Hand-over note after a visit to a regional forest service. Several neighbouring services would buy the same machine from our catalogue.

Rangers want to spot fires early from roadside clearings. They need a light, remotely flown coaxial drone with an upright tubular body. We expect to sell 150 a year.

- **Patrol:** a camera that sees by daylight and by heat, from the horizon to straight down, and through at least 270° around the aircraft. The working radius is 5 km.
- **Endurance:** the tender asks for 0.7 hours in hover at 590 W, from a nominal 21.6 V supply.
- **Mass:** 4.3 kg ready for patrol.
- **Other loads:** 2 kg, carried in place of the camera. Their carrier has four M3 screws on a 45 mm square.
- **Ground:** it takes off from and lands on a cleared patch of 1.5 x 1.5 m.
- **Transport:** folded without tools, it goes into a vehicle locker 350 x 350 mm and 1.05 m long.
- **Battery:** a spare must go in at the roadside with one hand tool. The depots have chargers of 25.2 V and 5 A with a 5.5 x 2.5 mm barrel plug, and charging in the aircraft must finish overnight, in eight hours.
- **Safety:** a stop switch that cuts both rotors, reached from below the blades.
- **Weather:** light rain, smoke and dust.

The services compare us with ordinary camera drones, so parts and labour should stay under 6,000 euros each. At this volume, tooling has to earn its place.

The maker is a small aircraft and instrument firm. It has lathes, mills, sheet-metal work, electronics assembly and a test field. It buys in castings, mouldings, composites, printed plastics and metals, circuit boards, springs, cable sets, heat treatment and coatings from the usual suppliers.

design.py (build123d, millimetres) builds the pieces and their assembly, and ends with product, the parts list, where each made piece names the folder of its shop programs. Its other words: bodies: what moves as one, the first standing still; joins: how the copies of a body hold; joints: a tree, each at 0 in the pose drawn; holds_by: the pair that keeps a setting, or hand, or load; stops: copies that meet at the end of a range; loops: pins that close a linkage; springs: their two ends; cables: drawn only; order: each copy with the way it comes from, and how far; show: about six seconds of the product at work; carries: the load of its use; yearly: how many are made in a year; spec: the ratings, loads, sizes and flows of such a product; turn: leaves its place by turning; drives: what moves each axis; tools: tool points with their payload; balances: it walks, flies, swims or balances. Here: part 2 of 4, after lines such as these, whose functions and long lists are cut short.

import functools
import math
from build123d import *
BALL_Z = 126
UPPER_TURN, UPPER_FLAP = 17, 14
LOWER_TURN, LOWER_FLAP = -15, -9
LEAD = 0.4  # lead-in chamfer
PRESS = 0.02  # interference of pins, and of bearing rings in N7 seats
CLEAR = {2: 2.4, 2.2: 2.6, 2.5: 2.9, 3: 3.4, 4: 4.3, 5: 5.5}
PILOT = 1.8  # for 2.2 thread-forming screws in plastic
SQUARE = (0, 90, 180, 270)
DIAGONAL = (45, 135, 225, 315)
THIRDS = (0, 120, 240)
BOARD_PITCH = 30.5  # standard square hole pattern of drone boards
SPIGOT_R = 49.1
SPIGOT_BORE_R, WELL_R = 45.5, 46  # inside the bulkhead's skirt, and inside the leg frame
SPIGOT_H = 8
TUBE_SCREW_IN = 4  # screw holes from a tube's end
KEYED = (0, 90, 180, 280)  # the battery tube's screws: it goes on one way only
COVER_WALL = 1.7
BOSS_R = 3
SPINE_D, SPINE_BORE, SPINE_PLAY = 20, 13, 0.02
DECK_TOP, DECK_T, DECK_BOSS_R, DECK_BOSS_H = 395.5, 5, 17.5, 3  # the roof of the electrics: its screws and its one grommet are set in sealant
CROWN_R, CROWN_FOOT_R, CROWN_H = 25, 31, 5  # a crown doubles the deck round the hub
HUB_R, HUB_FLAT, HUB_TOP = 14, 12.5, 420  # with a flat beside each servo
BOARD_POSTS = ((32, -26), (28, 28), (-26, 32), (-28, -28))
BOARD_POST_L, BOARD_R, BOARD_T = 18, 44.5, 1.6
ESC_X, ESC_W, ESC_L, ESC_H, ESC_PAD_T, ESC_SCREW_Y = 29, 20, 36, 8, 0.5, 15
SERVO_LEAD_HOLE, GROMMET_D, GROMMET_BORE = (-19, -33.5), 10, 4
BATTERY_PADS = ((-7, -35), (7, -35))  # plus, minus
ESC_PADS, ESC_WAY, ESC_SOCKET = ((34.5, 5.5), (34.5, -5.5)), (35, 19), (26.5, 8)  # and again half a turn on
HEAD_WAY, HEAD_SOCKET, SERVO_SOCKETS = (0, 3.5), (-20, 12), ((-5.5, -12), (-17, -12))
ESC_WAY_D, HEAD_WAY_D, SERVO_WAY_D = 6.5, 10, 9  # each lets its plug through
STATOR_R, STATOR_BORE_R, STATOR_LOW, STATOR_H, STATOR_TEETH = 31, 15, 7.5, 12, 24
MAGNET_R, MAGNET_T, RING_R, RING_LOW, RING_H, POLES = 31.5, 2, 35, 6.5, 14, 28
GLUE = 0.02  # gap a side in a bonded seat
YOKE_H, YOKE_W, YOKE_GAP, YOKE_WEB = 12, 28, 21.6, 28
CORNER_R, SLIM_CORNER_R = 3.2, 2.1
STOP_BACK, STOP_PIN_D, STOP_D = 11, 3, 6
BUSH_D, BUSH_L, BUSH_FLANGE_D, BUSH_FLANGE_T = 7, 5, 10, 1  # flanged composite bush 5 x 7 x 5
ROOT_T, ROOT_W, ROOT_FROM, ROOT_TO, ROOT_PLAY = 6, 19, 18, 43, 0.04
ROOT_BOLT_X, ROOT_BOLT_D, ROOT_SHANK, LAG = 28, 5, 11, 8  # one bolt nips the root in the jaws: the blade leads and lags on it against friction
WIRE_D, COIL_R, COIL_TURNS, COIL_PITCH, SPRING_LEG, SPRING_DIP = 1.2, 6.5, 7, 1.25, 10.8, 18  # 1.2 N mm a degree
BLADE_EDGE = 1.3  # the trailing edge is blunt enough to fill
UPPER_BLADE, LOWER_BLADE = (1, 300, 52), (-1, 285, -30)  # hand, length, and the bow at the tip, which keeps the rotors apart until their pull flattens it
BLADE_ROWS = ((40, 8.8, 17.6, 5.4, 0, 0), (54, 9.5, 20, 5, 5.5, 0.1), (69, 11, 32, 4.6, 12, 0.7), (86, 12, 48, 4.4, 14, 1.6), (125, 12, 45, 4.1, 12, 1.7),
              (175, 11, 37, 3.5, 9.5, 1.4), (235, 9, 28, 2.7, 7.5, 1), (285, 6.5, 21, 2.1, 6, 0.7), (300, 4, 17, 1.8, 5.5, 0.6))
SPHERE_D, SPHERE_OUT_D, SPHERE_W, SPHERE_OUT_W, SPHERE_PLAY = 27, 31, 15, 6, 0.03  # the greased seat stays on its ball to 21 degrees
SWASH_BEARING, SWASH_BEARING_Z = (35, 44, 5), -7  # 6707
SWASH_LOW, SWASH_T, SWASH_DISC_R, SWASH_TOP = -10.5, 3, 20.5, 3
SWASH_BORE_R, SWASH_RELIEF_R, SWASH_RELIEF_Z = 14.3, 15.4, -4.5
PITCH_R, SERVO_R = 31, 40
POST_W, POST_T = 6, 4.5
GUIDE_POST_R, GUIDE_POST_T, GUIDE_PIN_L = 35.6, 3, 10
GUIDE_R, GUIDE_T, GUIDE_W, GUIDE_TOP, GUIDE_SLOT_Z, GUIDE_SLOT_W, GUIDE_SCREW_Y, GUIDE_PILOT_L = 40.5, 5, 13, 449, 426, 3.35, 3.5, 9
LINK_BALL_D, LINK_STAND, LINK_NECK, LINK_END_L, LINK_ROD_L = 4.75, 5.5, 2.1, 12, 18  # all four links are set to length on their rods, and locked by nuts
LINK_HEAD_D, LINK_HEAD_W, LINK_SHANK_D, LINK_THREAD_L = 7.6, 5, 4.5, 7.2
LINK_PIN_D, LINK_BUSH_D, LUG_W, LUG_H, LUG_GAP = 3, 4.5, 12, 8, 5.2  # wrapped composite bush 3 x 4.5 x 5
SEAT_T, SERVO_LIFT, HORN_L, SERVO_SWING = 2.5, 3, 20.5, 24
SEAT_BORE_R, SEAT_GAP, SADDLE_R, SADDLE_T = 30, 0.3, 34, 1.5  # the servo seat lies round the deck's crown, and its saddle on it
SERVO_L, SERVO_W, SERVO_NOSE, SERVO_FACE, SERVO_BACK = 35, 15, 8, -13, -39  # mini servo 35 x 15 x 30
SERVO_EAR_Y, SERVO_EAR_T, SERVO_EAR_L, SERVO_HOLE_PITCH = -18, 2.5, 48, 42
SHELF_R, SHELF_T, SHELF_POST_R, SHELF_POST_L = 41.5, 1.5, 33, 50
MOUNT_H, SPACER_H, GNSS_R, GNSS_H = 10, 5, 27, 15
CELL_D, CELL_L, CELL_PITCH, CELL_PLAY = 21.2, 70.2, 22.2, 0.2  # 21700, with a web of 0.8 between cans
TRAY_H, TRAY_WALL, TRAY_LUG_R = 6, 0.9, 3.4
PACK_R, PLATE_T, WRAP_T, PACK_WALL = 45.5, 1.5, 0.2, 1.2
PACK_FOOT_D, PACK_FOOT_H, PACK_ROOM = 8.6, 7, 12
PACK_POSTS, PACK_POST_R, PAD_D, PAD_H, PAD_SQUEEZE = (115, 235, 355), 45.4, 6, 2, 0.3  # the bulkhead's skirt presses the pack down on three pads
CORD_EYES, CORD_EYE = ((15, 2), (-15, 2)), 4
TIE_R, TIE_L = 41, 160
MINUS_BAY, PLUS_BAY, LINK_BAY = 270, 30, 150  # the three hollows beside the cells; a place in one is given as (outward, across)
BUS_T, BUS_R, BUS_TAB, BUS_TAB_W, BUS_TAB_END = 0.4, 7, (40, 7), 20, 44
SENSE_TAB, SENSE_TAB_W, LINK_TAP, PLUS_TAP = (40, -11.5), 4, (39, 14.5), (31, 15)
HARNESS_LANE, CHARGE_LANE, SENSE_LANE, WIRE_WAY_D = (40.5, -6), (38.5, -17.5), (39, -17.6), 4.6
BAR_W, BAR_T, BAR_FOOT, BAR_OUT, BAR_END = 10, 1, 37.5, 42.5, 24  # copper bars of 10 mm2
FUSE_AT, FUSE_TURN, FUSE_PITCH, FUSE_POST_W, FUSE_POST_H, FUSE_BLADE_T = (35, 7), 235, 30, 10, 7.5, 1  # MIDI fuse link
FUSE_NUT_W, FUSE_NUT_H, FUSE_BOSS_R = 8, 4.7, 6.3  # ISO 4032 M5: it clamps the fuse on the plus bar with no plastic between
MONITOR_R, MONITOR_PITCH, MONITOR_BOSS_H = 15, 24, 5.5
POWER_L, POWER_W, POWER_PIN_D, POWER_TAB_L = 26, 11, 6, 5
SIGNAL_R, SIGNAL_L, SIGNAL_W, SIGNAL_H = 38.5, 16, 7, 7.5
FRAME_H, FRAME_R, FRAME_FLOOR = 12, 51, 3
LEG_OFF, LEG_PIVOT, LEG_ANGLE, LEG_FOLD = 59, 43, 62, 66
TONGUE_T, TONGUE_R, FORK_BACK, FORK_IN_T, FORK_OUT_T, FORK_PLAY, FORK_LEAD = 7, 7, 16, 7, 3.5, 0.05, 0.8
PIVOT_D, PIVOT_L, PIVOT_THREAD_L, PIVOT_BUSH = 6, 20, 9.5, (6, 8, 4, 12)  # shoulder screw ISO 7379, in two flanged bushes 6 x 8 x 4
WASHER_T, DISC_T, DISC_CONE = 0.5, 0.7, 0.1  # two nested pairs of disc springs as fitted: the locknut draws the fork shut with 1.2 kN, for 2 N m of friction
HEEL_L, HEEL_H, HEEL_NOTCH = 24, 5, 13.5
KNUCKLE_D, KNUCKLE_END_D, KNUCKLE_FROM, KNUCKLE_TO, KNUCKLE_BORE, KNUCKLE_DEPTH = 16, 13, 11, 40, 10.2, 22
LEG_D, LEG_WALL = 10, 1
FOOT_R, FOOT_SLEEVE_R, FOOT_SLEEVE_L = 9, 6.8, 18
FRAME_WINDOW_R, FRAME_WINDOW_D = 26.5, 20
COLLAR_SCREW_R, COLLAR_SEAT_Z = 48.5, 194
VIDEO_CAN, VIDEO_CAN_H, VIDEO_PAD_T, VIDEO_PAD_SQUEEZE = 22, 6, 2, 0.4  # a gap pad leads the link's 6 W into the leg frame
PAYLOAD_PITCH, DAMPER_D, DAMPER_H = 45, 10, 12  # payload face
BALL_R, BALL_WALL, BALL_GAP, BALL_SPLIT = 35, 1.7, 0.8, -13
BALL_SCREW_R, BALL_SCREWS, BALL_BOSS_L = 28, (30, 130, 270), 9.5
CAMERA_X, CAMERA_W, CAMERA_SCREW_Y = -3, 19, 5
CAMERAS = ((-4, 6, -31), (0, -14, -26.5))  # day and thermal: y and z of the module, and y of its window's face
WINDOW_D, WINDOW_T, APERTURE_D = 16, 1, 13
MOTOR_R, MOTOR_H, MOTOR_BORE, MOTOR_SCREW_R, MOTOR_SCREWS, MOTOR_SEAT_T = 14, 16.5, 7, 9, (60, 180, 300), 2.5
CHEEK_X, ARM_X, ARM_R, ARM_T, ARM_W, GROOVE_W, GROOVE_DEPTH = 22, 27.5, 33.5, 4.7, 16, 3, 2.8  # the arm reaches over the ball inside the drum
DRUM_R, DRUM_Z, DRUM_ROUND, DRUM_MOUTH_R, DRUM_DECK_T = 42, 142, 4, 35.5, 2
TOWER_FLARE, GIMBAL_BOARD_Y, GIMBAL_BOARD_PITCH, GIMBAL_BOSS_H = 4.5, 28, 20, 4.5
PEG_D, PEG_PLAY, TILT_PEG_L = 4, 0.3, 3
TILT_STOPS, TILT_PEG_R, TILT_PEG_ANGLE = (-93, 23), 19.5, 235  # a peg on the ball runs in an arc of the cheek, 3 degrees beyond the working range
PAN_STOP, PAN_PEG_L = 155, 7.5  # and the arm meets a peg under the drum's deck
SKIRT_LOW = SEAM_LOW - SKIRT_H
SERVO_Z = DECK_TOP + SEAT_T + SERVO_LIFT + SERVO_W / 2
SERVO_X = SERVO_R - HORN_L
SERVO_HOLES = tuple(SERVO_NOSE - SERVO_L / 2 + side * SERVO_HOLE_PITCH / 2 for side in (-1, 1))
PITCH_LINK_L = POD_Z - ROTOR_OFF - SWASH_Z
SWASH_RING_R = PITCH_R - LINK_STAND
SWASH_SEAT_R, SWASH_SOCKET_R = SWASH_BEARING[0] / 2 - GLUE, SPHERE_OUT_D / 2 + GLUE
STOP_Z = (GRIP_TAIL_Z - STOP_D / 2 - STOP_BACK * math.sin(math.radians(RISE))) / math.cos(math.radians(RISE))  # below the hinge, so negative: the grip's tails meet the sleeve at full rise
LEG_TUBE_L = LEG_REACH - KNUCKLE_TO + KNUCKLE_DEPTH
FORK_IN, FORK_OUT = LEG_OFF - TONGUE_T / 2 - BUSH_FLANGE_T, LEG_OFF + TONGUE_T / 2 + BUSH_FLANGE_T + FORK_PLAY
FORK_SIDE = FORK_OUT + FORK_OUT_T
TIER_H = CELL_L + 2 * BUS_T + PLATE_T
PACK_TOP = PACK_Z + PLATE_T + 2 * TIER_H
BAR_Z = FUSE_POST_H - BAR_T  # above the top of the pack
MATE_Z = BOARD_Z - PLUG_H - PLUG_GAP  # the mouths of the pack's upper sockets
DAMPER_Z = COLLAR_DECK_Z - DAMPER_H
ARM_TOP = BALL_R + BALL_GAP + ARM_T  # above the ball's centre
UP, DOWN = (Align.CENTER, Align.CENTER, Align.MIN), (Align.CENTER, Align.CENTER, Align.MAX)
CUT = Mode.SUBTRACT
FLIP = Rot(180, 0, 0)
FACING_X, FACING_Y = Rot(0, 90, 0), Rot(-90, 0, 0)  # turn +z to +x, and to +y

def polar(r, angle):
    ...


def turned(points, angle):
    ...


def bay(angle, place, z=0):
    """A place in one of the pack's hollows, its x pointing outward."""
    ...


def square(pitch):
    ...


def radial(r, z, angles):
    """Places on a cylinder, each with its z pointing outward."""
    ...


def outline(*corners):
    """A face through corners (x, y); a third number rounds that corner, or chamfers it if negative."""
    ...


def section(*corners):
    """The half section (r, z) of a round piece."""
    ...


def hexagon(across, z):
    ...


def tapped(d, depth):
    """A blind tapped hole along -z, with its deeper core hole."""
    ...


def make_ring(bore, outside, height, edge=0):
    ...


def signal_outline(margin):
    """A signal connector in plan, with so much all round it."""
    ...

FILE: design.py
def blade_rows(length, bow, count=48):
    """Rows, closest at the root, on curves that pass through the given ones and never overshoot them; each ends with its height on the bow."""
    rows, out = BLADE_ROWS, []
    rates = [[(v - u) / (b[0] - a[0]) for u, v in zip(a, b)] for a, b in zip(rows, rows[1:])]
    slopes = [rates[0], *([2 * p * q / (p + q) if p * q > 0 else 0 for p, q in zip(a, b)] for a, b in zip(rates, rates[1:])), rates[-1]]
    for i in range(count):
        share = (i / (count - 1)) ** 1.5
        x = rows[0][0] + (rows[-1][0] - rows[0][0]) * share
        k = max(j for j in range(len(rows) - 1) if rows[j][0] <= x)
        h = rows[k + 1][0] - rows[k][0]
        t = (x - rows[k][0]) / h
        _, *sizes = [(1 + 2 * t) * (1 - t) ** 2 * a + t * (1 - t) ** 2 * h * p + t * t * (3 - 2 * t) * b + t * t * (t - 1) * h * q
                     for a, b, p, q in zip(rows[k], rows[k + 1], slopes[k], slopes[k + 1])]
        out.append([rows[0][0] + (length - rows[0][0]) * share, *sizes, bow * share ** 2])
    return out


def airfoil(row, side, hand):
    """One skin from the leading to the trailing edge: side 1 the upper, -1 the lower, 0 the camber line."""
    x, lead, chord, thick, pitch, camber, height = row
    points = []
    for k in range(13):
        u = (1 - math.cos(k * math.pi / 12)) / 2
        y = lead - u * chord * math.cos(math.radians(pitch))
        middle = height + y * math.tan(math.radians(pitch)) + 4 * camber * u * (1 - u)
        swell = math.sqrt(u * (1 - u)) * 2
        points.append((x, hand * y, middle + side * (BLADE_EDGE / 2 * swell ** 0.3 + 0.76 * (thick - BLADE_EDGE) * swell * (1 - 0.75 * u))))
    return Edge.make_spline(points, parameters=list(range(13)))


def blade_root():
    with BuildPart() as root:
        with BuildSketch():
            with Locations(((ROOT_FROM + ROOT_TO) / 2, 0)):
                RectangleRounded(ROOT_TO - ROOT_FROM, ROOT_W, 2)
        extrude(amount=ROOT_T / 2, both=True, taper=2)
    return root.part


@functools.cache
def blade(hand, length, bow):
    with BuildPart() as part:
        add(Solid.make_loft([Wire([airfoil(row, 1, hand), airfoil(row, -1, hand)]) for row in blade_rows(length, bow)]))
        add(blade_root())
        with Locations((ROOT_BOLT_X, 0)):
            Hole(BUSH_D / 2, ROOT_T)
    return part.part


def make_upper_blade():
    return blade(*UPPER_BLADE)


def make_lower_blade():
    return blade(*LOWER_BLADE)


def spring_wire(flap):
    """A blade spring as it sits, its coil along y: the corners of its wire, and the angle that the coil winds."""
    stop = Vector(-STOP_BACK, 0, STOP_Z)
    reach = COIL_R + (STOP_D + WIRE_D) / 2
    slope = math.degrees(math.atan2(-stop.Z, STOP_BACK) + math.asin(reach / stop.length))  # the fixed leg passes the stop sleeve on the hinge's side
    wound = 360 * COIL_TURNS + slope + SPRING_DIP - flap
    width = COIL_PITCH * wound / 360
    start = polar(COIL_R, 90 + slope)
    coil = Edge.make_helix(COIL_PITCH, width, COIL_R).moved(Location(Plane((0, -width / 2, 0), (start[0], 0, start[1]), (0, 1, 0))))
    fixed_leg = math.sqrt(stop.length ** 2 - reach ** 2) + 2
    into, out_of = (Vector((coil % end).X, 0, (coil % end).Z).normalized() for end in (0, 1))
    return [coil @ 0 - into * fixed_leg, coil @ 0, coil @ 1, coil @ 1 + out_of * SPRING_LEG], wound


def blade_spring(flap):
    (tail, first, last, tip), _ = spring_wire(flap)
    with BuildPart() as spring:
        with Locations(FACING_Y):
            Cylinder(COIL_R + WIRE_D / 2, last.Y - first.Y + WIRE_D)
            Hole(COIL_R - WIRE_D / 2)
        for root, end in ((first, tail), (last, tip)):
            with Locations(Plane(root, z_dir=end - root)):
                Cylinder(WIRE_D / 2 - 0.01, (end - root).length, align=UP)
    return spring.part


def make_upper_spring():
    return blade_spring(UPPER_FLAP)


def make_lower_spring():
    return blade_spring(LOWER_FLAP)


def make_stop_sleeve():  # 95 Shore A
    return make_ring(STOP_PIN_D, STOP_D, YOKE_GAP - 0.6)


# ---------------------------------------------------------------- swashplate

def swash_posts():
    """Two posts for the servo links, and one for the guide pin."""
    side = -LINK_STAND - POST_T / 2
    with BuildSketch() as posts:
        with Locations((SERVO_R, side)):
            Rectangle(POST_W, POST_T)
        with Locations((side, SERVO_R)):
            Rectangle(POST_T, POST_W)
        with Locations((-GUIDE_POST_R - GUIDE_POST_T / 2, 0)):
            Rectangle(GUIDE_POST_T, POST_W + 1)
    return posts.sketch


def swash_sketch():
    end, far = SERVO_R + POST_W / 2, -LINK_STAND - POST_T
    arm = ((0, far - 3), (end - POST_W, far), (end, far), (end, -LINK_STAND), (end - POST_W - 4, -LINK_STAND), (0, 6))
    tail = GUIDE_POST_R + GUIDE_POST_T
    with BuildSketch() as plan:
        Circle(SWASH_DISC_R)
        add(outline(*arm))
        add(outline(*[corner[::-1] for corner in arm]))
        add(outline((0, -POST_W / 2 - 0.5), (0, POST_W / 2 + 0.5), (-tail, POST_W / 2 + 0.5), (-tail, -POST_W / 2 - 0.5)))
        fillet([v for v in plan.vertices() if abs(math.hypot(v.X, v.Y) - SWASH_DISC_R) < 0.01 and abs(v.Y) > 0.01], CORNER_R)
    return plan.sketch


def make_swashplate():
    top, seat, bore = SWASH_LOW + SWASH_T, SWASH_SEAT_R, SWASH_SOCKET_R
    with BuildPart() as plate:
        extrude(Plane.XY.offset(SWASH_LOW) * swash_sketch(), amount=SWASH_T)
        extrude(Plane.XY.offset(top) * swash_posts(), amount=SWASH_TOP - top)
        revolve(section((0, top), (seat + 1, top), (seat + 1, SWASH_BEARING_Z), (seat, SWASH_BEARING_Z), (seat, SPHERE_OUT_W / 2, -0.3), (0, SPHERE_OUT_W / 2)), Axis.Z)
        revolve(section((0, SWASH_LOW), (SWASH_RELIEF_R, SWASH_LOW), (SWASH_RELIEF_R, SWASH_RELIEF_Z), (SWASH_BORE_R, SWASH_RELIEF_Z), (SWASH_BORE_R, -SPHERE_OUT_W / 2),
                        (bore, -SPHERE_OUT_W / 2), (bore, SPHERE_OUT_W / 2 - 0.3), (bore + 0.3, SPHERE_OUT_W / 2), (0, SPHERE_OUT_W / 2)), Axis.Z, mode=CUT)
        with Locations(Pos(SERVO_R, -LINK_STAND) * FACING_Y, Pos(-LINK_STAND, SERVO_R) * FACING_X):
            Hole(2 / 2, POST_T + 1)
        with Locations(Pos(-GUIDE_POST_R, 0) * FACING_X):
            Hole((LINK_PIN_D - PRESS) / 2, GUIDE_POST_T + 1)
    return plate.part


def make_swash_ball():
    with BuildPart() as part:
        Sphere(SPHERE_D / 2)
        Box(SPHERE_D, SPHERE_D, SPHERE_W, mode=Mode.INTERSECT)
        Hole((SPINE_D + GLUE) / 2)
    return part.part


def make_swash_ball_seat():
    """One of two halves, which meet at the ball's equator."""
    with BuildPart() as part:
        Cylinder(SPHERE_OUT_D / 2, SPHERE_OUT_W / 2, align=UP)
        Sphere(SPHERE_D / 2 + SPHERE_PLAY, mode=CUT)
    return part.part


def swash_ring_profile():
    seat, shoulder = SWASH_BEARING[1] / 2 + GLUE, SWASH_BEARING_Z + SWASH_BEARING[2]
    return ((seat, SWASH_BEARING_Z + 0.2, -0.3), (SWASH_RING_R, SWASH_BEARING_Z + 0.2, -1.5), (SWASH_RING_R, SWASH_TOP, -LEAD), (seat - 1, SWASH_TOP, -LEAD),
            (seat - 1, shoulder), (seat, shoulder))


def make_swash_ring():
    with BuildPart() as ring:
        revolve(section(*swash_ring_profile()), Axis.Z)
        with Locations(*radial(SWASH_RING_R, 0, (90, 270))):
            Hole(2 / 2, 6)
    return ring.part


def make_link_head():  # a ball between two cheeks, which swings clear of the round corners of the yoke's slot
    with BuildPart() as head:
        Sphere(LINK_HEAD_D / 2)
        Cylinder(LINK_SHANK_D / 2, LINK_END_L, align=DOWN)
        Box(LINK_HEAD_W, 2 * LINK_HEAD_D, 2 * PITCH_LINK_L, mode=Mode.INTERSECT)
        with Locations(FACING_X):
            Hole(LINK_BUSH_D / 2)
        with Locations(Pos(0, 0, -LINK_END_L) * FLIP):
            add(tapped(2.5, LINK_THREAD_L), mode=CUT)
    return head.part


def guide_sketch():
    high = GUIDE_TOP - DECK_TOP
    with BuildSketch() as side:
        add(outline((-GUIDE_W / 2, 0), (GUIDE_W / 2, 0), (GUIDE_W / 2, high, 2), (-GUIDE_W / 2, high, 2)))
        with Locations((0, high)):
            SlotOverall(2 * (GUIDE_TOP - GUIDE_SLOT_Z), GUIDE_SLOT_W, rotation=90, mode=CUT)
    return side.sketch


def make_guide():
    with BuildPart() as guide:
        extrude(Plane.YZ * guide_sketch(), amount=GUIDE_T / 2, both=True)
        with Locations((0, GUIDE_SCREW_Y), (0, -GUIDE_SCREW_Y)):
            Hole(PILOT / 2, GUIDE_PILOT_L)
    return guide.part


SERVO_PLACES = (Pos(SERVO_X, 0, SERVO_Z), Pos(0, SERVO_X, SERVO_Z) * Location((0, 0, 0), (1, 1, 0), 180))


def make_servo_seat():
    side = ((SERVO_R - 3, SERVO_FACE + 1), (SERVO_R - 1, -27, 4), (27, SERVO_BACK + 1), (-12, SERVO_BACK + 1), (-12, -26), (-22, -26))
    corner, tail = ((-27.5, -35, 2), (-35, -27.5, 2)), -8
    plan = outline((-10.5, -10.5), (tail, SERVO_FACE), (27, SERVO_FACE), *side, *corner, *[(y, x, *r) for x, y, *r in reversed(side)], (SERVO_FACE, 27), (SERVO_FACE, tail))
    with BuildPart() as seat:
        extrude(plan, amount=SEAT_T)
        Hole(SEAT_BORE_R)
        with BuildSketch():  # the saddle, behind both servos' tails
            with Locations((tail, tail)):
                Rectangle(SADDLE_R, SADDLE_R, align=Align.MAX)
            Circle(SADDLE_R, mode=Mode.INTERSECT)
            add(plan, mode=Mode.INTERSECT)
        extrude(amount=CROWN_H + SADDLE_T)
        for places, long, wide, high in (([(SERVO_X + x, SERVO_EAR_Y + 3.5) for x in SERVO_HOLES], 6.4, 7, SERVO_LIFT + SERVO_W - 2),  # posts for the ears
                                         ([(SERVO_X + SERVO_NOSE - SERVO_L / 2, SERVO_BACK + 6)], SERVO_L + 2, 4, SERVO_LIFT)):  # and a rail under the case
            with Locations(*[(x, y, SEAT_T) for x, y in places], *[Pos(y, x, SEAT_T) * Rot(0, 0, 90) for x, y in places]):
                Box(long, wide, high, align=UP)
        Cone(CROWN_FOOT_R + SEAT_GAP, CROWN_R + SEAT_GAP, CROWN_H, align=UP, mode=CUT)
        Hole(HUB_R + SEAT_GAP)
        with Locations(*[Pos(0, 0, -DECK_TOP) * place * Pos(x, SERVO_EAR_Y, 0) * FACING_Y for place in SERVO_PLACES for x in SERVO_HOLES]):
            Hole(PILOT / 2, 6.1)
        with Locations(*BOARD_POSTS):
            Hole(CLEAR[3] / 2, SEAT_T + 1)
    return seat.part


# ---------------------------------------------------------------- battery

CELL_GROUP = tuple((CELL_PITCH * x / math.sqrt(12), CELL_PITCH * y / 2) for x, y in ((1, 1), (4, 0), (4, 2), (1, 3)))  # four cells in parallel
CELLS = [xy for angle in THIRDS for xy in turned(CELL_GROUP, angle)]
TIES = [polar(TIE_R, angle + 60) for angle in (MINUS_BAY, PLUS_BAY, LINK_BAY)]
FUSE = bay(PLUS_BAY, FUSE_AT) * Rot(0, 0, FUSE_TURN - PLUS_BAY)  # its x runs from the pack's plus to the fuse's second stud
FUSE_STUDS = (FUSE, FUSE * Pos(FUSE_PITCH, 0))
MONITOR = bay(LINK_BAY, (MONITOR_R, 0)) * Rot(0, 0, 90)
MONITOR_SCREWS = [MONITOR * Pos(side * MONITOR_PITCH / 2, 0) for side in (1, -1)]
POWER = Pos(0, BATTERY_PADS[0][1])


def make_cell_tray():
    """A honeycomb that is bonded on the cells, flush with their ends, with three lugs for the tie rods."""
    with BuildPart() as tray:
        with BuildSketch():
            with Locations(*CELLS):
                Circle((CELL_D + CELL_PLAY) / 2 + TRAY_WALL)
        extrude(amount=TRAY_H)
        with PolarLocations(TIE_R, 3, 60):
            Cylinder(TRAY_LUG_R, TRAY_H, align=UP)
            Hole(CLEAR[3] / 2)
        with Locations(*CELLS):
            Hole((CELL_D + CELL_PLAY) / 2)
    return tray.part


def pack_plate(*ways, notched=True):
    """One of the three plates that insulate the buses, in plan; ways: (hollow, place) of its holes for wires."""
    with BuildSketch() as plan:
        Circle(PACK_R)
        with Locations(*TIES):
            Circle(CLEAR[3] / 2, mode=CUT)
        with Locations(*[bay(*way) for way in ways]):
            Circle(WIRE_WAY_D / 2, mode=CUT)
        if notched:  # for the minus bar
            with Locations(bay(MINUS_BAY, (BAR_OUT - BAR_T - 0.2, BUS_TAB[1]))):
                Rectangle(BAR_W, BAR_W + 0.4, align=(Align.MIN, Align.CENTER), mode=CUT)
    return plan.sketch


def tie_pads(*levels):
    """As high as the buses are thick, so that the tie rods clamp the plates on the trays' lugs."""
    return [Pos(x, y, z) * make_ring(CLEAR[3], 2 * TRAY_LUG_R, BUS_T) for x, y in TIES for z in levels]


def make_pack_floor():
    """Its feet hold the tie nuts and stand in the leg frame's floor; the socket's shroud lets it in one way only."""
    with BuildPart() as floor:
        extrude(pack_plate(notched=False), amount=PLATE_T)
        add(tie_pads(PLATE_T))
        with Locations(*TIES):
            Cylinder(PACK_FOOT_D / 2, PACK_FOOT_H, align=DOWN)
        extrude(signal_outline(PACK_WALL), amount=-PACK_FOOT_H)
        chamfer(floor.edges().group_by(Axis.Z)[0], 0.3)
        extrude(Plane.XY.offset(-PACK_FOOT_H) * signal_outline(0.1), amount=SIGNAL_H, mode=CUT)
        with Locations(bay(LINK_BAY, (SIGNAL_R + 0.7, 0))):  # for its leads, clear of the cell above
            Box(SIGNAL_W - 3, SIGNAL_L - 2, PLATE_T, align=UP, mode=CUT)
        for x, y in TIES:
            extrude(Pos(x, y) * hexagon(NUTS[3][0] + 0.2, 0), amount=-PACK_FOOT_H, mode=CUT)
    return floor.part


def make_pack_divider():
    with BuildPart() as divider:
        extrude(pack_plate((PLUS_BAY, SENSE_LANE), (LINK_BAY, SENSE_TAB), (LINK_BAY, HARNESS_LANE), (LINK_BAY, CHARGE_LANE)), amount=PLATE_T)
        with BuildSketch():
            with Locations(bay(LINK_BAY, BUS_TAB)):  # for the washer that joins the tiers
                SlotCenterPoint((5, 0), (0, 0), 9.4)
        extrude(amount=PLATE_T, mode=CUT)
        add(tie_pads(-BUS_T, PLATE_T))
    return divider.part

def make_top_tray():
    """It carries the fuse, the monitor and the sockets; its upper face is z = 0."""
    low = MATE_Z - SIGNAL_H - PACK_TOP
    with BuildPart() as tray:
        extrude(pack_plate((MINUS_BAY, SENSE_LANE), (PLUS_BAY, SENSE_LANE), (PLUS_BAY, SENSE_TAB), (PLUS_BAY, PLUS_TAP), (LINK_BAY, LINK_TAP), (LINK_BAY, SENSE_TAB),
                           (LINK_BAY, CHARGE_LANE)), amount=-PLATE_T)
        add(tie_pads(-PLATE_T - BUS_T))
        with Locations(FUSE):  # a socket that keeps the fuse's post from turning
            Box(FUSE_POST_W + 2.7, FUSE_POST_W + 2.7, BAR_Z - 1, align=UP)
            Box(FUSE_POST_W + 0.3, FUSE_POST_W + 0.3, 2 * FUSE_POST_H, mode=CUT)
        with Locations(FUSE_STUDS[1]):  # and one for its nut, with room for the screw's tip
            Cylinder(FUSE_BOSS_R, BAR_Z - 1, align=UP)
            Cylinder(CLEAR[5] / 2, BAR_Z, align=UP, mode=CUT)
        extrude(FUSE_STUDS[1] * hexagon(FUSE_NUT_W + 0.3, BAR_Z), amount=-FUSE_NUT_H, mode=CUT)
        with Locations(*[Pos(0, 0, MONITOR_BOSS_H) * place for place in MONITOR_SCREWS]):
            Cylinder(BOSS_R, MONITOR_BOSS_H, align=DOWN)
            Hole(PILOT / 2, 5.5)
        with Locations(*BATTERY_PADS):  # a stool under each bar, and a wall between them
            Box(BAR_W - 3, POWER_W - 3, BAR_Z, align=UP)
        with Locations(POWER * Pos(0, POWER_TAB_L / 2)):
            Box(2, POWER_W + POWER_TAB_L, FUSE_POST_H, align=UP)
        extrude(signal_outline(PACK_WALL), amount=PACK_ROOM)
        extrude(Plane.XY.offset(low) * signal_outline(0.1), amount=SIGNAL_H, mode=CUT)
        extrude(Plane.XY.offset(low) * signal_outline(-0.8), amount=-low - PLATE_T, mode=CUT)
        with Locations(bay(LINK_BAY, (SIGNAL_R - SIGNAL_W / 2, 0))):  # the monitor's lead leaves here
            Box(SIGNAL_W - 2, SIGNAL_L - 5, low - 1, align=UP, mode=CUT)
    return tray.part


def make_pack_lid():
    """It covers all that is live, centres the pack in its tube, and has two eyes for the cord that lifts it."""
    high, well = PACK_ROOM + PACK_WALL, 5.2
    with BuildPart() as lid:
        Cylinder(PACK_R, high, align=UP)
        with PolarLocations(PACK_POST_R, 3, PACK_POSTS[0]):
            Cylinder(PAD_D / 2 + 0.3, SKIRT_LOW - PAD_H + PAD_SQUEEZE - PACK_TOP, align=UP)
        with BuildSketch():
            Circle(PACK_R - PACK_WALL)
            with Locations(*TIES):
                Circle(well + PACK_WALL, mode=CUT)
        extrude(amount=PACK_ROOM, mode=CUT)
        with BuildSketch(Plane.XY.offset(PLATE_T)):  # wells for the tie nuts
            with Locations(*TIES):
                Circle(well)
        extrude(amount=high, mode=CUT)
        with Locations(*TIES):
            Hole(CLEAR[3] / 2, 2 * PLATE_T)
        with BuildSketch(Plane.XY.offset(PACK_ROOM)):
            add(signal_outline(0.4))
            with Locations(POWER):
                RectangleRounded(POWER_L + 0.6, POWER_W + 0.6, 2.3)
        extrude(amount=PACK_WALL, mode=CUT)
        with Locations(*[(x, y, high) for x, y in CORD_EYES]):
            Box(CORD_EYE + 2, CORD_EYE, CORD_EYE, align=UP)
        with Locations(*[Pos(x, y, high + 1.4) * FACING_Y for x, y in CORD_EYES]):
            Hole(1.3, CORD_EYE)
    return lid.part


def bus_sketch(double):
    second = turned(CELL_GROUP, 120)
    with BuildSketch() as plate:
        add(outline(*([CELL_GROUP[0], CELL_GROUP[1], CELL_GROUP[2], CELL_GROUP[3], second[1], second[2], second[3], second[0]] if double else CELL_GROUP)))
        offset(amount=BUS_R)
        with PolarLocations(TIE_R, 3, 60):  # clear of the tie rods and their pads
            Circle(TRAY_LUG_R + 0.6, mode=CUT)
        if double:
            SlotCenterPoint(*turned([(CELL_GROUP[1][0] + BUS_R, SENSE_TAB[1]), SENSE_TAB], 120), SENSE_TAB_W)
        else:
            near, far = BUS_TAB[1] - BUS_TAB_W / 2, BUS_TAB[1] + BUS_TAB_W / 2
            add(outline((CELL_GROUP[1][0], near), (BUS_TAB_END, near, 2), (BUS_TAB_END, BUS_TAB[1] + 2), (BUS_TAB_END - 2.5, far, 2), (CELL_GROUP[1][0], far)))
            with Locations(BUS_TAB):
                Circle(CLEAR[4] / 2, mode=CUT)
    return plate.sketch


def make_end_bus():
    with BuildPart() as bus:
        extrude(bus_sketch(False), amount=BUS_T)
    return bus.part


def make_bridge_bus():
    with BuildPart() as bus:
        extrude(bus_sketch(True), amount=BUS_T)
    return bus.part


def minus_bar_height():
    return 2 * TIER_H - BUS_T + FUSE_POST_H


def make_minus_bar():
    """From the lowest tab up the pack's side to the socket; x is outward, and its foot stands on z = 0."""
    high, inner = minus_bar_height(), BAR_OUT - BAR_T
    with BuildPart() as bar:
        extrude(section((BAR_FOOT, 0), (BAR_OUT, 0, 2 * BAR_T), (BAR_OUT, high, 2 * BAR_T), (BAR_END, high), (BAR_END, high - BAR_T), (inner, high - BAR_T, BAR_T),
                        (inner, BAR_T, BAR_T), (BAR_FOOT, BAR_T)), amount=BAR_W / 2, both=True)
    return bar.part


def plus_bar_sketch():
    """From the fuse's second stud to the socket."""
    stud, (x, y) = tuple(FUSE_STUDS[1].position)[:2], BATTERY_PADS[0]
    knee = (x, 5 - BAR_END)
    with BuildSketch() as plan:
        for start, end in ((stud, knee), (knee, (x, y))):
            SlotCenterPoint(((start[0] + end[0]) / 2, (start[1] + end[1]) / 2), end, BAR_W)
        with Locations(stud):
            Circle(CLEAR[5] / 2, mode=CUT)
    return plan.sketch


def make_plus_bar():
    with BuildPart() as bar:
        extrude(plus_bar_sketch(), amount=BAR_T)
    return bar.part


def make_fuse_post():
    with BuildPart() as post:
        Box(FUSE_POST_W, FUSE_POST_W, FUSE_POST_H + PLATE_T, align=UP)
        Hole(5 / 2)
    return post.part


def board_ways():
    """(place, diameter) of the holes that the leads pass."""
    return (HEAD_WAY, HEAD_WAY_D), (SERVO_LEAD_HOLE, SERVO_WAY_D), *[(place, ESC_WAY_D) for place in (ESC_WAY, *turned([ESC_WAY], 180))]


def make_power_board():
    with BuildPart() as board:
        Cylinder(BOARD_R, BOARD_T, align=UP)
        with Locations(*BOARD_POSTS, *ESC_PADS, *turned(ESC_PADS, 180)):
            Hole(3.2 / 2)
        with Locations(*BATTERY_PADS):
            Hole(4.4 / 2)
        for place, d in board_ways():
            with Locations(place):
                Hole(d / 2)
    return board.part


# ---------------------------------------------------------------- legs

def frame_sketch():
    tip, back, inside = LEG_PIVOT + TONGUE_R, LEG_PIVOT - FORK_BACK, FORK_IN - FORK_IN_T
    fork = outline((4, FRAME_R - 5), (LEG_PIVOT - HEEL_L + 1, FORK_SIDE, 6), (tip, FORK_SIDE, 1), (tip, FORK_OUT, -FORK_LEAD), (back, FORK_OUT, SLIM_CORNER_R), (back, FORK_IN, SLIM_CORNER_R),
                   (tip, FORK_IN, -FORK_LEAD), (tip, inside, 1), (LEG_PIVOT - 9, inside, CORNER_R), (LEG_PIVOT - 12, 34))
    with BuildSketch() as plan:
        Circle(FRAME_R)
        with PolarLocations(0, 4):
            add(fork)
        fillet([v for v in plan.vertices() if abs(math.hypot(v.X, v.Y) - FRAME_R) < 0.01 and abs(v.Y) > 0.01], CORNER_R)
    return plan.sketch


def frame_holes():
    """(places, diameter): windows round the middle, where the video link's pad lies, and holes for the pack's feet."""
    return ([polar(FRAME_WINDOW_R, angle) for angle in range(0, 360, 60)], FRAME_WINDOW_D), (TIES, PACK_FOOT_D + 0.5)


def shroud_window():
    return signal_outline(PACK_WALL + 0.4)


def make_leg_frame():
    half = FRAME_H / 2
    with BuildPart() as frame:
        extrude(frame_sketch(), amount=half, both=True)
        revolve(section((0, half), (SPIGOT_R, half), (SPIGOT_R, half + SPIGOT_H, -0.8), (0, half + SPIGOT_H)), Axis.Z)
        revolve(section((0, FRAME_FLOOR - half), (WELL_R, FRAME_FLOOR - half), (WELL_R, half + SPIGOT_H - 0.8), (WELL_R + 0.8, half + SPIGOT_H), (0, half + SPIGOT_H)), Axis.Z, mode=CUT)
        for places, d in frame_holes():
            with Locations(*[(x, y, -half) for x, y in places]):
                Hole(d / 2, FRAME_FLOOR + 1)
        extrude(Plane.XY.offset(-half) * shroud_window(), amount=FRAME_FLOOR, mode=CUT)
        with Locations(*[Pos(*polar(COLLAR_SCREW_R, angle), -half) * FLIP for angle in DIAGONAL]):
            add(tapped(3, 6), mode=CUT)
        with Locations(*radial(SPIGOT_R, half + TUBE_SCREW_IN, KEYED)):
            Hole(2.5 / 2, 5)
        with Locations(*[Rot(0, 0, angle) * Pos(LEG_PIVOT, FORK_SIDE) * FACING_Y for angle in SQUARE]):
            Hole(PIVOT_D / 2, FORK_SIDE - FORK_IN + FORK_IN_T + 1)
    return frame.part


def tongue_sketch():
    """The knuckle seen along its pivot, the leg hanging along -y: its heel lies flat on the frame when the leg is out."""
    heel = turned(((-HEEL_L, FRAME_H / 2 + HEEL_H), (-HEEL_L, FRAME_H / 2), (-HEEL_NOTCH, FRAME_H / 2)), -LEG_ANGLE)
    with BuildSketch() as side:
        add(outline((-TONGUE_R, -KNUCKLE_FROM), (TONGUE_R, -KNUCKLE_FROM), (TONGUE_R, HEEL_NOTCH + 2, 6), (*heel[0], 2), heel[1], (*heel[2], SLIM_CORNER_R), (-TONGUE_R, TONGUE_R + 1.5, 3)))
        Circle(PIVOT_BUSH[1] / 2, mode=CUT)
    return side.sketch


def knuckle_profile():
    r, bore, floor = KNUCKLE_D / 2, KNUCKLE_BORE / 2, KNUCKLE_DEPTH - KNUCKLE_TO
    return (0, -KNUCKLE_FROM), (r, -KNUCKLE_FROM), (r, -KNUCKLE_FROM - 12), (KNUCKLE_END_D / 2, -KNUCKLE_TO), (bore, -KNUCKLE_TO, -LEAD), (bore, floor), (0, floor + 0.364 * bore)


def make_knuckle():
    with BuildPart() as knuckle:
        extrude(Plane.XZ * tongue_sketch(), amount=TONGUE_T / 2, both=True)
        revolve(section(*knuckle_profile()), Axis.Z)
    return knuckle.part


def make_leg():
    return make_ring(LEG_D - 2 * LEG_WALL, LEG_D, LEG_TUBE_L)


def make_foot():
    with BuildPart() as foot:
        Sphere(FOOT_R)
        Cone(FOOT_SLEEVE_R + 0.3, FOOT_SLEEVE_R - 0.3, FOOT_SLEEVE_L, align=UP)
        Cylinder(LEG_D / 2, FOOT_SLEEVE_L, align=UP, mode=CUT)
    return foot.part


# ---------------------------------------------------------------- camera turret, built about the ball's centre, looking along -y

def ball(inset):
    """Flat where the cheek makes it round again."""
    with BuildPart() as solid:
        Sphere(BALL_R - inset, rotation=(0, 90, 0))
        split(bisect_by=Plane.YZ.offset(CHEEK_X - BALL_GAP - inset), keep=Keep.BOTTOM)
    return solid.part


def ball_screws(x):
    return [Pos(x, *polar(BALL_SCREW_R, angle)) * Rot(0, -90, 0) for angle in BALL_SCREWS]


def ball_bosses():
    """On the seam, each joined to the wall."""
    with BuildSketch(Plane.YZ.offset(BALL_SPLIT)) as bosses:
        for angle in BALL_SCREWS:
            SlotCenterPoint(polar(BALL_R, angle), polar(BALL_SCREW_R, angle), 2 * BOSS_R + 1)
    return bosses.sketch


def camera_screws(x):
    return [Pos(x, y + side * CAMERA_SCREW_Y, z) * Rot(0, -90, 0) for y, z, _ in CAMERAS for side in (1, -1)]


def motor_screws(z):
    return [Pos(*polar(MOTOR_SCREW_R, angle), z) for angle in MOTOR_SCREWS]


# A gimbal motor stands on its bell's face; each half has its x along the way that the leads take from its shaft
TILT_BELL, PAN_BELL = Location(Plane((ARM_X - MOTOR_H, 0, 0), (0, 1, 0), (1, 0, 0))), Pos(0, 0, ARM_TOP)
TILT_BASE, PAN_BASE = TILT_BELL * Rot(0, 0, 90), PAN_BELL * Rot(0, 0, 90)
WINDOWS = [Pos(CAMERA_X, face, z) * FACING_Y for _, z, face in CAMERAS]


def make_camera_shell():
    with BuildPart() as shell:
        add(ball(0))
        add(ball(BALL_WALL), mode=CUT)
        with Locations(TILT_BELL * Pos(0, 0, -MOTOR_SEAT_T + 0.5)):
            Cylinder(MOTOR_R + 1 + BALL_WALL, MOTOR_H, align=UP)
        with Locations(*[place * Pos(0, 0, WINDOW_T + BALL_WALL) for place in WINDOWS]):
            Cylinder(WINDOW_D / 2 + 1.5, BALL_R / 2, align=DOWN)
        extrude(ball_bosses(), amount=BALL_BOSS_L)
        add(ball(0), mode=Mode.INTERSECT)
        split(bisect_by=Plane.YZ.offset(BALL_SPLIT), keep=Keep.TOP)
        with Locations(*ball_screws(BALL_SPLIT)):
            Hole(PILOT / 2, BALL_BOSS_L - 2)
        with Locations(TILT_BELL):
            Cylinder(MOTOR_R + 1, MOTOR_H, align=UP, mode=CUT)
            Hole(MOTOR_BORE / 2, MOTOR_SEAT_T)
            with Locations(*motor_screws(0)):
                Hole(CLEAR[2] / 2, MOTOR_SEAT_T)
        with Locations(*[place * Pos(0, 0, WINDOW_T) for place in WINDOWS]):
            Cylinder(WINDOW_D / 2 + 0.1, BALL_R / 2, align=DOWN, mode=CUT)
            Hole(APERTURE_D / 2, BALL_WALL + 1)
        with Locations(Pos(CHEEK_X - BALL_GAP, *polar(TILT_PEG_R, TILT_PEG_ANGLE)) * FACING_X):
            Cylinder(PEG_D / 2, TILT_PEG_L, align=UP)
    return shell.part


def make_camera_cap():
    pad = CAMERA_X - CAMERA_W / 2
    with BuildPart() as cap:
        add(ball(0))
        add(ball(BALL_WALL), mode=CUT)
        extrude(ball_bosses(), amount=-BALL_R / 2)
        split(bisect_by=Plane.YZ.offset(BALL_SPLIT), keep=Keep.BOTTOM)
        with Locations(*camera_screws(pad)):
            Cylinder(BOSS_R + 0.5, BALL_R, align=UP)
        add(ball(0), mode=Mode.INTERSECT)
        with Locations(*ball_screws(BALL_SPLIT - 2.5), *camera_screws(pad - 2.5)):
            Hole(CLEAR[2] / 2, 3)
            Cylinder(2.3, BALL_R, align=UP, mode=CUT)
    return cap.part


def tilt_way():
    """The arc in which the ball's peg runs; its ends are the stops."""
    short = math.degrees(PEG_PLAY / TILT_PEG_R)
    with BuildSketch() as arc:
        SlotArc(CenterArc((0, 0), TILT_PEG_R, TILT_PEG_ANGLE - TILT_STOPS[1] + short, TILT_STOPS[1] - TILT_STOPS[0] - 2 * short), PEG_D + 2 * PEG_PLAY)
    return arc.sketch


def make_gimbal_arm():
    """The cheek, which holds the tilt motor and completes the ball, and the arm from it to the pan motor."""
    inner = BALL_R + BALL_GAP
    with BuildPart() as arm:
        Sphere(ARM_TOP, rotation=(0, 90, 0))
        Box(ARM_TOP, ARM_W, ARM_TOP, align=(Align.MIN, Align.CENTER, Align.MIN), mode=Mode.INTERSECT)
        Cylinder(ARM_R, ARM_TOP, align=UP, mode=Mode.INTERSECT)
        with Locations(PAN_BELL):
            Cylinder(MOTOR_R - 0.7, 2 * ARM_T, align=DOWN)
        with BuildSketch():  # room for the ball, which slides in along x
            Circle(inner)
            Rectangle(BALL_R, inner, align=(Align.MAX, Align.MIN))
            with Locations((CHEEK_X, 0)):
                Rectangle(2 * BALL_R, inner, align=(Align.MAX, Align.MIN), mode=Mode.INTERSECT)
        revolve(axis=Axis.X, mode=CUT)
        with BuildSketch():
            Circle(BALL_R)
            with Locations((CHEEK_X, 0)):
                Rectangle(BALL_R, BALL_R, align=Align.MIN, mode=Mode.INTERSECT)
        revolve(axis=Axis.X)
        with Locations(TILT_BASE):
            Cylinder(MOTOR_R + 1, MOTOR_H, align=UP, mode=CUT)
            with Locations((0, 0, MOTOR_H)):
                Hole(MOTOR_BORE / 2, GROOVE_DEPTH)
        with Locations(PAN_BELL):
            Hole(MOTOR_BORE / 2, 2 * ARM_T)
        with Locations(*[TILT_BASE * p for p in motor_screws(MOTOR_H + MOTOR_SEAT_T)], *[PAN_BELL * p * FLIP for p in motor_screws(-MOTOR_SEAT_T)]):
            Hole(CLEAR[2] / 2, MOTOR_SEAT_T + 1)
            Cylinder(2.2, 2 * ARM_T, align=UP, mode=CUT)
        with BuildSketch(Plane.XZ):  # groove for the leads
            Circle(inner + GROOVE_DEPTH)
            Rectangle(ARM_X + GROOVE_DEPTH, ARM_TOP, align=Align.MIN, mode=Mode.INTERSECT)
        extrude(amount=GROOVE_W / 2, both=True, mode=CUT)
        extrude(Plane.YZ.offset(CHEEK_X) * tilt_way(), amount=TILT_PEG_L, both=True, mode=CUT)
    return arm.part


def gimbal_board_screws():
    return [(side * GIMBAL_BOARD_PITCH / 2, GIMBAL_BOARD_Y) for side in (1, -1)]


def make_gimbal_bracket():
    """The drum over the ball: it hangs on the dampers, and its tower holds the pan motor."""
    low, top, seat, wall = DRUM_Z - BALL_Z, DAMPER_Z - BALL_Z, ARM_TOP + MOTOR_H, COVER_WALL
    under, bore, roof = top - DRUM_DECK_T, MOTOR_R + 1, seat + MOTOR_SEAT_T
    with BuildPart() as bracket:
        revolve(section((DRUM_MOUTH_R, low), (DRUM_R, low, DRUM_ROUND), (DRUM_R, top, -0.8), (bore + wall + TOWER_FLARE, top), (bore + wall, top + TOWER_FLARE), (bore + wall, roof, -0.8),
                        (MOTOR_BORE / 2 + 1, roof, -0.8), (MOTOR_BORE / 2 + 1, seat), (bore, seat), (bore, under + TOWER_FLARE), (bore + TOWER_FLARE, under), (DRUM_R - wall, under, -1),
                        (DRUM_R - wall, low + wall, wall - DRUM_ROUND), (DRUM_MOUTH_R, low + wall)), Axis.Z)
        with Locations((-(ARM_W + PEG_D) / 2 / math.sin(math.radians(PAN_STOP)), 0, under)):
            Cylinder(PEG_D / 2, PAN_PEG_L, align=DOWN)
        with Locations(*[PAN_BASE * p for p in motor_screws(MOTOR_H)]):
            Hole(CLEAR[2] / 2, MOTOR_SEAT_T + 1)
        with Locations(*[(x, y, top) for x, y in square(PAYLOAD_PITCH)]):
            Hole(CLEAR[3] / 2, DRUM_DECK_T + 1)
        with Locations(*[(x, y, top + GIMBAL_BOSS_H) for x, y in gimbal_board_screws()]):
            Cylinder(BOSS_R, GIMBAL_BOSS_H, align=DOWN)
            Hole(PILOT / 2, GIMBAL_BOSS_H + 1)
    return bracket.part


# ---------------------------------------------------------------- bought parts, to their catalogue sizes

CAP_HEADS = {2: (3.8, 2, 1.5), 2.5: (4.5, 2.5, 2), 3: (5.5, 3, 2.5), 5: (8.5, 5, 4)}  # ISO 4762: across, high, key
BUTTON_HEADS = {2.5: (4.7, 1.4, 1.5), 3: (5.7, 1.65, 2), 4: (7.6, 2.2, 2.5), 5: (9.5, 2.75, 3)}  # ISO 7380
NUTS = {3: (5.5, 2.4, 4), 4: (7, 3.2, 5), 5: (8, 4.7, 6.2)}  # ISO 10511: across flats, hexagon's height, whole height


@functools.cache
def make_screw(d, length, button=False):
    across, high, key = (BUTTON_HEADS if button else CAP_HEADS)[d]
    head = ((across / 2, 0.15 * high), (0.43 * across, 0.55 * high), (0.27 * across, high)) if button else ((across / 2, high, -0.08 * d),)
    with BuildPart() as screw:
        revolve(section((0, -length), (d / 2, -length, -0.12 * d), (d / 2, 0), (across / 2, 0), *head, (0, high)), Axis.Z)
        extrude(hexagon(key, high), amount=-0.55 * high, mode=CUT)
    return screw.part


@functools.cache
def make_tapping_screw(length):
    with BuildPart() as screw:
        revolve(section((0, -length), (0.2, -length), (1.1, 1.76 - length), (1.1, 0), (2.1, 0), (2.1, 1.06), (1.4, 1.83), (0, 1.83)), Axis.Z)
        with Locations((0, 0, 1.83)):
            Box(2, 0.5, 1, align=DOWN, mode=CUT)
            Box(0.5, 2, 1, align=DOWN, mode=CUT)
    return screw.part


def make_set_screw(d, length):
    with BuildPart() as screw:
        revolve(section((0, -length), (d / 2, -length, -0.12 * d), (d / 2, 0), (0, 0)), Axis.Z)
        extrude(hexagon(d / 2, 0), amount=-0.55 * d, mode=CUT)
    return screw.part


def make_rod(d, length):
    with BuildPart() as rod:
        revolve(section((0, -length), (d / 2, -length, -0.12 * d), (d / 2, 0), (0, 0)), Axis.Z)
    return rod.part


def make_dowel(length):
    with BuildPart() as pin:
        revolve(section((0, 0), (LINK_PIN_D / 2, 0, -0.3), (LINK_PIN_D / 2, length, -0.3), (0, length)), Axis.Z)
    return pin.part


def make_locknut(d):
    across, hexagonal, high = NUTS[d]
    with BuildPart() as nut:
        extrude(hexagon(across, 0), amount=hexagonal)
        revolve(section((0, 0), (0.47 * across, 0), (0.47 * across, high, 0.5), (0, high)), Axis.Z)
        Hole(d / 2)
    return nut.part


def make_hex_nut(d, across, high):
    with BuildPart() as nut:
        extrude(hexagon(across, 0), amount=high)
        Hole(d / 2)
    return nut.part


def make_shelf_post():
    with BuildPart() as post:
        extrude(hexagon(5.5, 0), amount=SHELF_POST_L)
        Cylinder(3 / 2, 6, align=DOWN)
        with Locations((0, 0, SHELF_POST_L)):
            Hole(3 / 2, 8)
    return post.part


def make_race(sizes, inner):
    """One ring of a ball bearing, with its share of the room between."""
    bore, outside, wide = sizes
    part = bore + 0.32 * (outside - bore)
    return make_ring(bore, part, wide) if inner else make_ring(part + 0.04 * (outside - bore), outside, wide, 0.3)


def make_link_ball():
    with BuildPart() as part:
        Sphere(LINK_BALL_D / 2)
        with Locations((0, 0, -LINK_STAND)):
            Cylinder(1.5, LINK_STAND + LINK_NECK, align=UP)
        Hole(1.025)
    return part.part


def make_link_eye():
    """Its shank runs along x."""
    with BuildPart() as eye:
        Cylinder(4, 2.6)
        revolve(outline((3, 0), (3, 1.2), (5.5, 2.2), (LINK_END_L, 2.2), (LINK_END_L, 0)), Axis.X)
        with Locations(Pos(LINK_END_L, 0) * FACING_X):
            Hole(2.5 / 2, 7)
        Sphere(LINK_BALL_D / 2 + 0.03, mode=CUT)
    return eye.part


def make_stator():
    tooth, middle = STATOR_R - STATOR_BORE_R - 1, STATOR_LOW + STATOR_H / 2
    with BuildPart() as stator:
        with BuildSketch(Plane.XY.offset(STATOR_LOW)):
            Circle(STATOR_R)
            Circle(STATOR_BORE_R, mode=CUT)
            with PolarLocations(STATOR_R - tooth / 2 + 3, STATOR_TEETH, 180 / STATOR_TEETH):
                Rectangle(tooth, 1, mode=CUT)
        extrude(amount=STATOR_H)
        with Locations((0, 0, middle)):
            with PolarLocations(STATOR_R - 6.5, STATOR_TEETH):  # the coils
                Box(9, 4, STATOR_H + 6)
        with Locations((STATOR_R - 6.5, 0, STATOR_LOW - 3)):  # splice of the three leads
            Box(7, 7, 4, align=DOWN)
    return stator.part


def make_magnet_ring():
    with BuildPart() as ring:
        with BuildSketch(Plane.XY.offset(RING_LOW)):
            Circle(RING_R)
            Circle(MAGNET_R, mode=CUT)
            with PolarLocations(MAGNET_R, POLES):  # gaps between the magnets
                Rectangle(2 * MAGNET_T, 1.2, mode=CUT)
        extrude(amount=RING_H)
    return ring.part


def make_servo_case():
    """The shaft points along +y through the origin; the link's ball lies at y = 0."""
    middle = SERVO_NOSE - SERVO_L / 2
    with BuildPart() as case:
        with Locations((middle, (SERVO_FACE + SERVO_BACK) / 2)):
            Box(SERVO_L, SERVO_FACE - SERVO_BACK, SERVO_W)
        fillet(case.edges().filter_by(Axis.Y), 1)
        with Locations((middle, SERVO_EAR_Y - SERVO_EAR_T / 2)):
            Box(SERVO_EAR_L, SERVO_EAR_T, SERVO_W - 3)
        with Locations(*[Pos(x, SERVO_EAR_Y) * FACING_Y for x in SERVO_HOLES]):
            Hole(CLEAR[2.2] / 2, SERVO_EAR_T + 1)
        with Locations(Pos(0, SERVO_FACE) * FACING_Y):
            Cylinder(5.5, 2.8, align=UP)
            Cylinder(3.03, 3, align=UP, mode=CUT)
    return case.part


def make_servo_horn():
    """The 25-tooth spline with its aluminium horn."""
    with BuildPart() as horn:
        with Locations(Pos(0, SERVO_FACE + 0.05) * FACING_Y):
            Cylinder(3, 4, align=UP)
        with Locations(Pos(0, -LINK_STAND) * FACING_Y):
            Cylinder(4.2, 4.2, align=DOWN)
            Cylinder(2.2, 1.2, align=UP)
            with Locations((HORN_L, 0)):
                Cylinder(2.6, 3.2, align=DOWN)
            with Locations((HORN_L / 2, 0)):
                Box(HORN_L, 5, 3.2, align=DOWN)
            with Locations((HORN_L, 0)):
                Hole(2 / 2, 4)
    return horn.part


CLIPS = {5: (4, 9, 0.7), 3: (2.3, 6, 0.6)}  # DIN 6799, by shaft: groove, outside, thickness


def make_clevis_pin(d, grip):
    groove, _, thick = CLIPS[d]
    r, low = d / 2 - 0.01, grip + 0.1
    with BuildPart() as pin:
        revolve(section((0, 0.3 * d), (0.8 * d, 0.3 * d, -0.3), (0.8 * d, 0), (r, 0), (r, -low), (groove / 2, -low), (groove / 2, -low - thick - 0.05), (r, -low - thick - 0.05),
                        (r, -low - 2, -0.4), (0, -low - 2)), Axis.Z)
    return pin.part


def make_clip(d):
    groove, outside, thick = CLIPS[d]
    with BuildPart() as clip:
        with BuildSketch():
            Circle(outside / 2)
            Circle(groove / 2, mode=CUT)
            add(outline(*[(x * groove, y * groove) for x, y in ((0, -0.42), (0.5, -0.42), (1.4, -0.62), (1.4, 0.62), (0.5, 0.42), (0, 0.42))]), mode=CUT)
        extrude(amount=thick)
    return clip.part


def make_wrapped_bush(bore, outside, length):
    """Sold oversize, for a reamed hole and a shaft of the named sizes."""
    return make_ring(bore + 0.04, outside + 2 * PRESS, length, 0.3)


def make_root_bolt():
    across, high, key = BUTTON_HEADS[ROOT_BOLT_D]
    r = ROOT_BOLT_D / 2
    with BuildPart() as bolt:
        revolve(section((0, -20), (r, -20, -0.6), (r, -ROOT_SHANK), (r - 0.01, -ROOT_SHANK), (r - 0.01, 0), (across / 2, 0), (across / 2, 0.15 * high), (0.43 * across, 0.55 * high),
                        (0.27 * across, high), (0, high)), Axis.Z)
        extrude(hexagon(key, high), amount=-0.55 * high, mode=CUT)
    return bolt.part


def make_bush(bore, outside, length, flange):
    """Sold oversize, for a reamed hole and a shaft of the named sizes."""
    inner, outer, end = bore / 2 + 0.02, outside / 2 + PRESS, BUSH_FLANGE_T - length
    with BuildPart() as bush:
        revolve(section((inner, end), (outer, end, -0.3), (outer, 0), (flange / 2, 0), (flange / 2, BUSH_FLANGE_T), (inner, BUSH_FLANGE_T, -0.3)), Axis.Z)
    return bush.part


def make_pivot_screw():
    with BuildPart() as screw:
        r, top = PIVOT_D / 2 - 0.01, PIVOT_L + 4.5
        revolve(section((0, -PIVOT_THREAD_L), (2.5, -PIVOT_THREAD_L, -0.5), (2.5, -2.4), (1.93, -2.4), (1.93, 0), (r, 0, -0.2), (r, PIVOT_L), (5, PIVOT_L), (5, top, -0.4), (0, top)), Axis.Z)
        extrude(hexagon(3, top), amount=-2.4, mode=CUT)
    return screw.part


def make_disc_spring():
    """As fitted: it presses with 600 N."""
    with BuildPart() as disc:
        revolve(section((3.1, DISC_CONE), (6.25, 0), (6.25, DISC_T), (3.1, DISC_T + DISC_CONE)), Axis.Z)
    return disc.part


def make_grommet():
    """Slit, so that it goes round its leads once their plugs are through."""
    r = GROMMET_D / 2
    with BuildPart() as grommet:
        revolve(section((GROMMET_BORE / 2, 1.5), (r + 1.3, 1.5, 0.6), (r + 1.3, 0), (r, 0), (r, -DECK_T), (r + 0.7, -DECK_T), (r - 0.2, -DECK_T - 1.5), (GROMMET_BORE / 2, -DECK_T - 1.5)), Axis.Z)
    return grommet.part


def make_seal(groove_r, bore_r, cord):
    with BuildPart() as seal:
        Torus((groove_r + bore_r) / 2, cord / 2)
    return seal.part


def make_pad():
    with BuildPart() as pad:
        Cone(PAD_D / 2 - 0.5, PAD_D / 2, PAD_H, align=DOWN)
    return pad.part


def make_cell():
    with BuildPart() as cell:
        revolve(section((0, 0), (CELL_D / 2, 0, -0.5), (CELL_D / 2, CELL_L - 0.3, -0.5), (5, CELL_L - 0.3), (5, CELL_L), (0, CELL_L)), Axis.Z)
    return cell.part


def module(length, width, parts, holes=(), hole=3.2):
    """A bought circuit board; parts: (x, y, length, width, height) of its chips, cans and sockets."""
    with BuildPart() as board:
        with BuildSketch():
            RectangleRounded(length, width, 2.5)
        extrude(amount=BOARD_T)
        for x, y, long, wide, high in parts:
            with Locations((x, y, BOARD_T)):
                Box(long, wide, high, align=UP)
        if holes:
            with Locations(*holes):
                Hole(hole / 2)
    return board.part


def make_flight_controller():
    return module(38, 38, ((0, -2, 14, 14, 1.6), (-12, 0, 4, 4, 1), (0, 16, 16, 5, 4.5), (16, 0, 5, 10, 4.5), (0, -16, 12, 5, 4.5)), square(BOARD_PITCH))


def make_radio():
    return module(38, 38, ((0, 0, 22, 18, 3), (16, 0, 5, 10, 4.5), (0, -14.5, 18, 5, 2.5)), square(BOARD_PITCH))


def make_video_link():
    return module(38, 38, ((0, 0, VIDEO_CAN, VIDEO_CAN, VIDEO_CAN_H), (-16, 6, 5, 8, 4.5), (16, 6, 5, 4, 4), (-16, -6, 5, 4, 4), (0, 16, 12, 5, 4.5)), square(BOARD_PITCH), CLEAR[2.2])


def make_gimbal_controller():
    return module(26, 18, ((0, 5, 7, 7, 1.2), (0, -6.5, 12, 4, 3), (0, -1.5, 12, 4, 3)), [(side * GIMBAL_BOARD_PITCH / 2, 0) for side in (1, -1)], CLEAR[2.2])


def make_battery_monitor():
    return module(30, 24, ((-2, 0, 10, 18, 2), (6.5, 0, 4, 9, 3)), [(-MONITOR_PITCH / 2, 0), (MONITOR_PITCH / 2, 0)], CLEAR[2.2])


def esc_posts():
    return [Pos(x - ESC_X, y, ESC_PAD_T - BOARD_POST_L) for x, y in ESC_PADS]


def make_speed_controller():
    """Its heat plate on z = 0, its body below; the motor leads plug into the block at -x, and two tapped posts take its supply."""
    with BuildPart() as esc:
        Box(ESC_W, ESC_L, 2, align=DOWN)
        Box(ESC_W, 2 * ESC_SCREW_Y - 5, ESC_H, align=DOWN)
        with Locations((3 - ESC_W / 2, 0, -ESC_H)):
            Box(6, 12, 3.5, align=DOWN)
        with Locations((0, ESC_SCREW_Y), (0, -ESC_SCREW_Y)):
            Hole(CLEAR[2] / 2)
        with Locations(*esc_posts()):
            Cylinder(3.2, BOARD_POST_L - ESC_PAD_T - ESC_H, align=UP)
            Hole(3 / 2, 6)
    return esc.part


def make_video_pad():
    with BuildPart() as pad:
        Box(VIDEO_CAN, VIDEO_CAN, VIDEO_PAD_T, align=UP)
    return pad.part


def make_thermal_pad():
    with BuildPart() as pad:
        Box(ESC_W, ESC_L, ESC_PAD_T, align=UP)
        with Locations((0, ESC_SCREW_Y), (0, -ESC_SCREW_Y)):
            Hole(CLEAR[2] / 2)
    return pad.part

def make_gnss():
    with BuildPart() as puck:
        revolve(section((0, 0), (GNSS_R, 0), (GNSS_R, GNSS_H, 5), (0, GNSS_H)), Axis.Z)
        with Locations(*square(BOARD_PITCH)):
            Hole(3 / 2, 6)
    return puck.part


def make_damper(d, high):
    with BuildPart() as damper:
        revolve(section((0, 0), (d / 2, 0), (d / 2, 1), (0.42 * d, high / 2, d), (d / 2, high - 1), (d / 2, high), (0, high)), Axis.Z)
        with Locations((0, 0, 0), (0, 0, high)):
            Hole(3 / 2, high / 2 - 0.4)
    return damper.part


def make_battery_socket():
    """It stands on the bars, to which its two tabs are welded; the pack's lid lies on its flange."""
    high = MATE_Z - PACK_TOP - FUSE_POST_H
    with BuildPart() as socket:
        for long, top in ((POWER_L + 4, PACK_ROOM - FUSE_POST_H), (POWER_L, high)):
            with BuildSketch():
                RectangleRounded(long, POWER_W, 2)
            extrude(amount=top)
        with Locations(*[(x, 0) for x, _ in BATTERY_PADS]):
            Box(BAR_W - 2, POWER_W / 2 + POWER_TAB_L, BAR_T, align=(Align.CENTER, Align.MIN, Align.MIN))
        with Locations(*[(x, 0, high) for x, _ in BATTERY_PADS]):
            CounterSinkHole(POWER_PIN_D / 2, POWER_PIN_D / 2 + 1.5, 9, 90)
    return socket.part
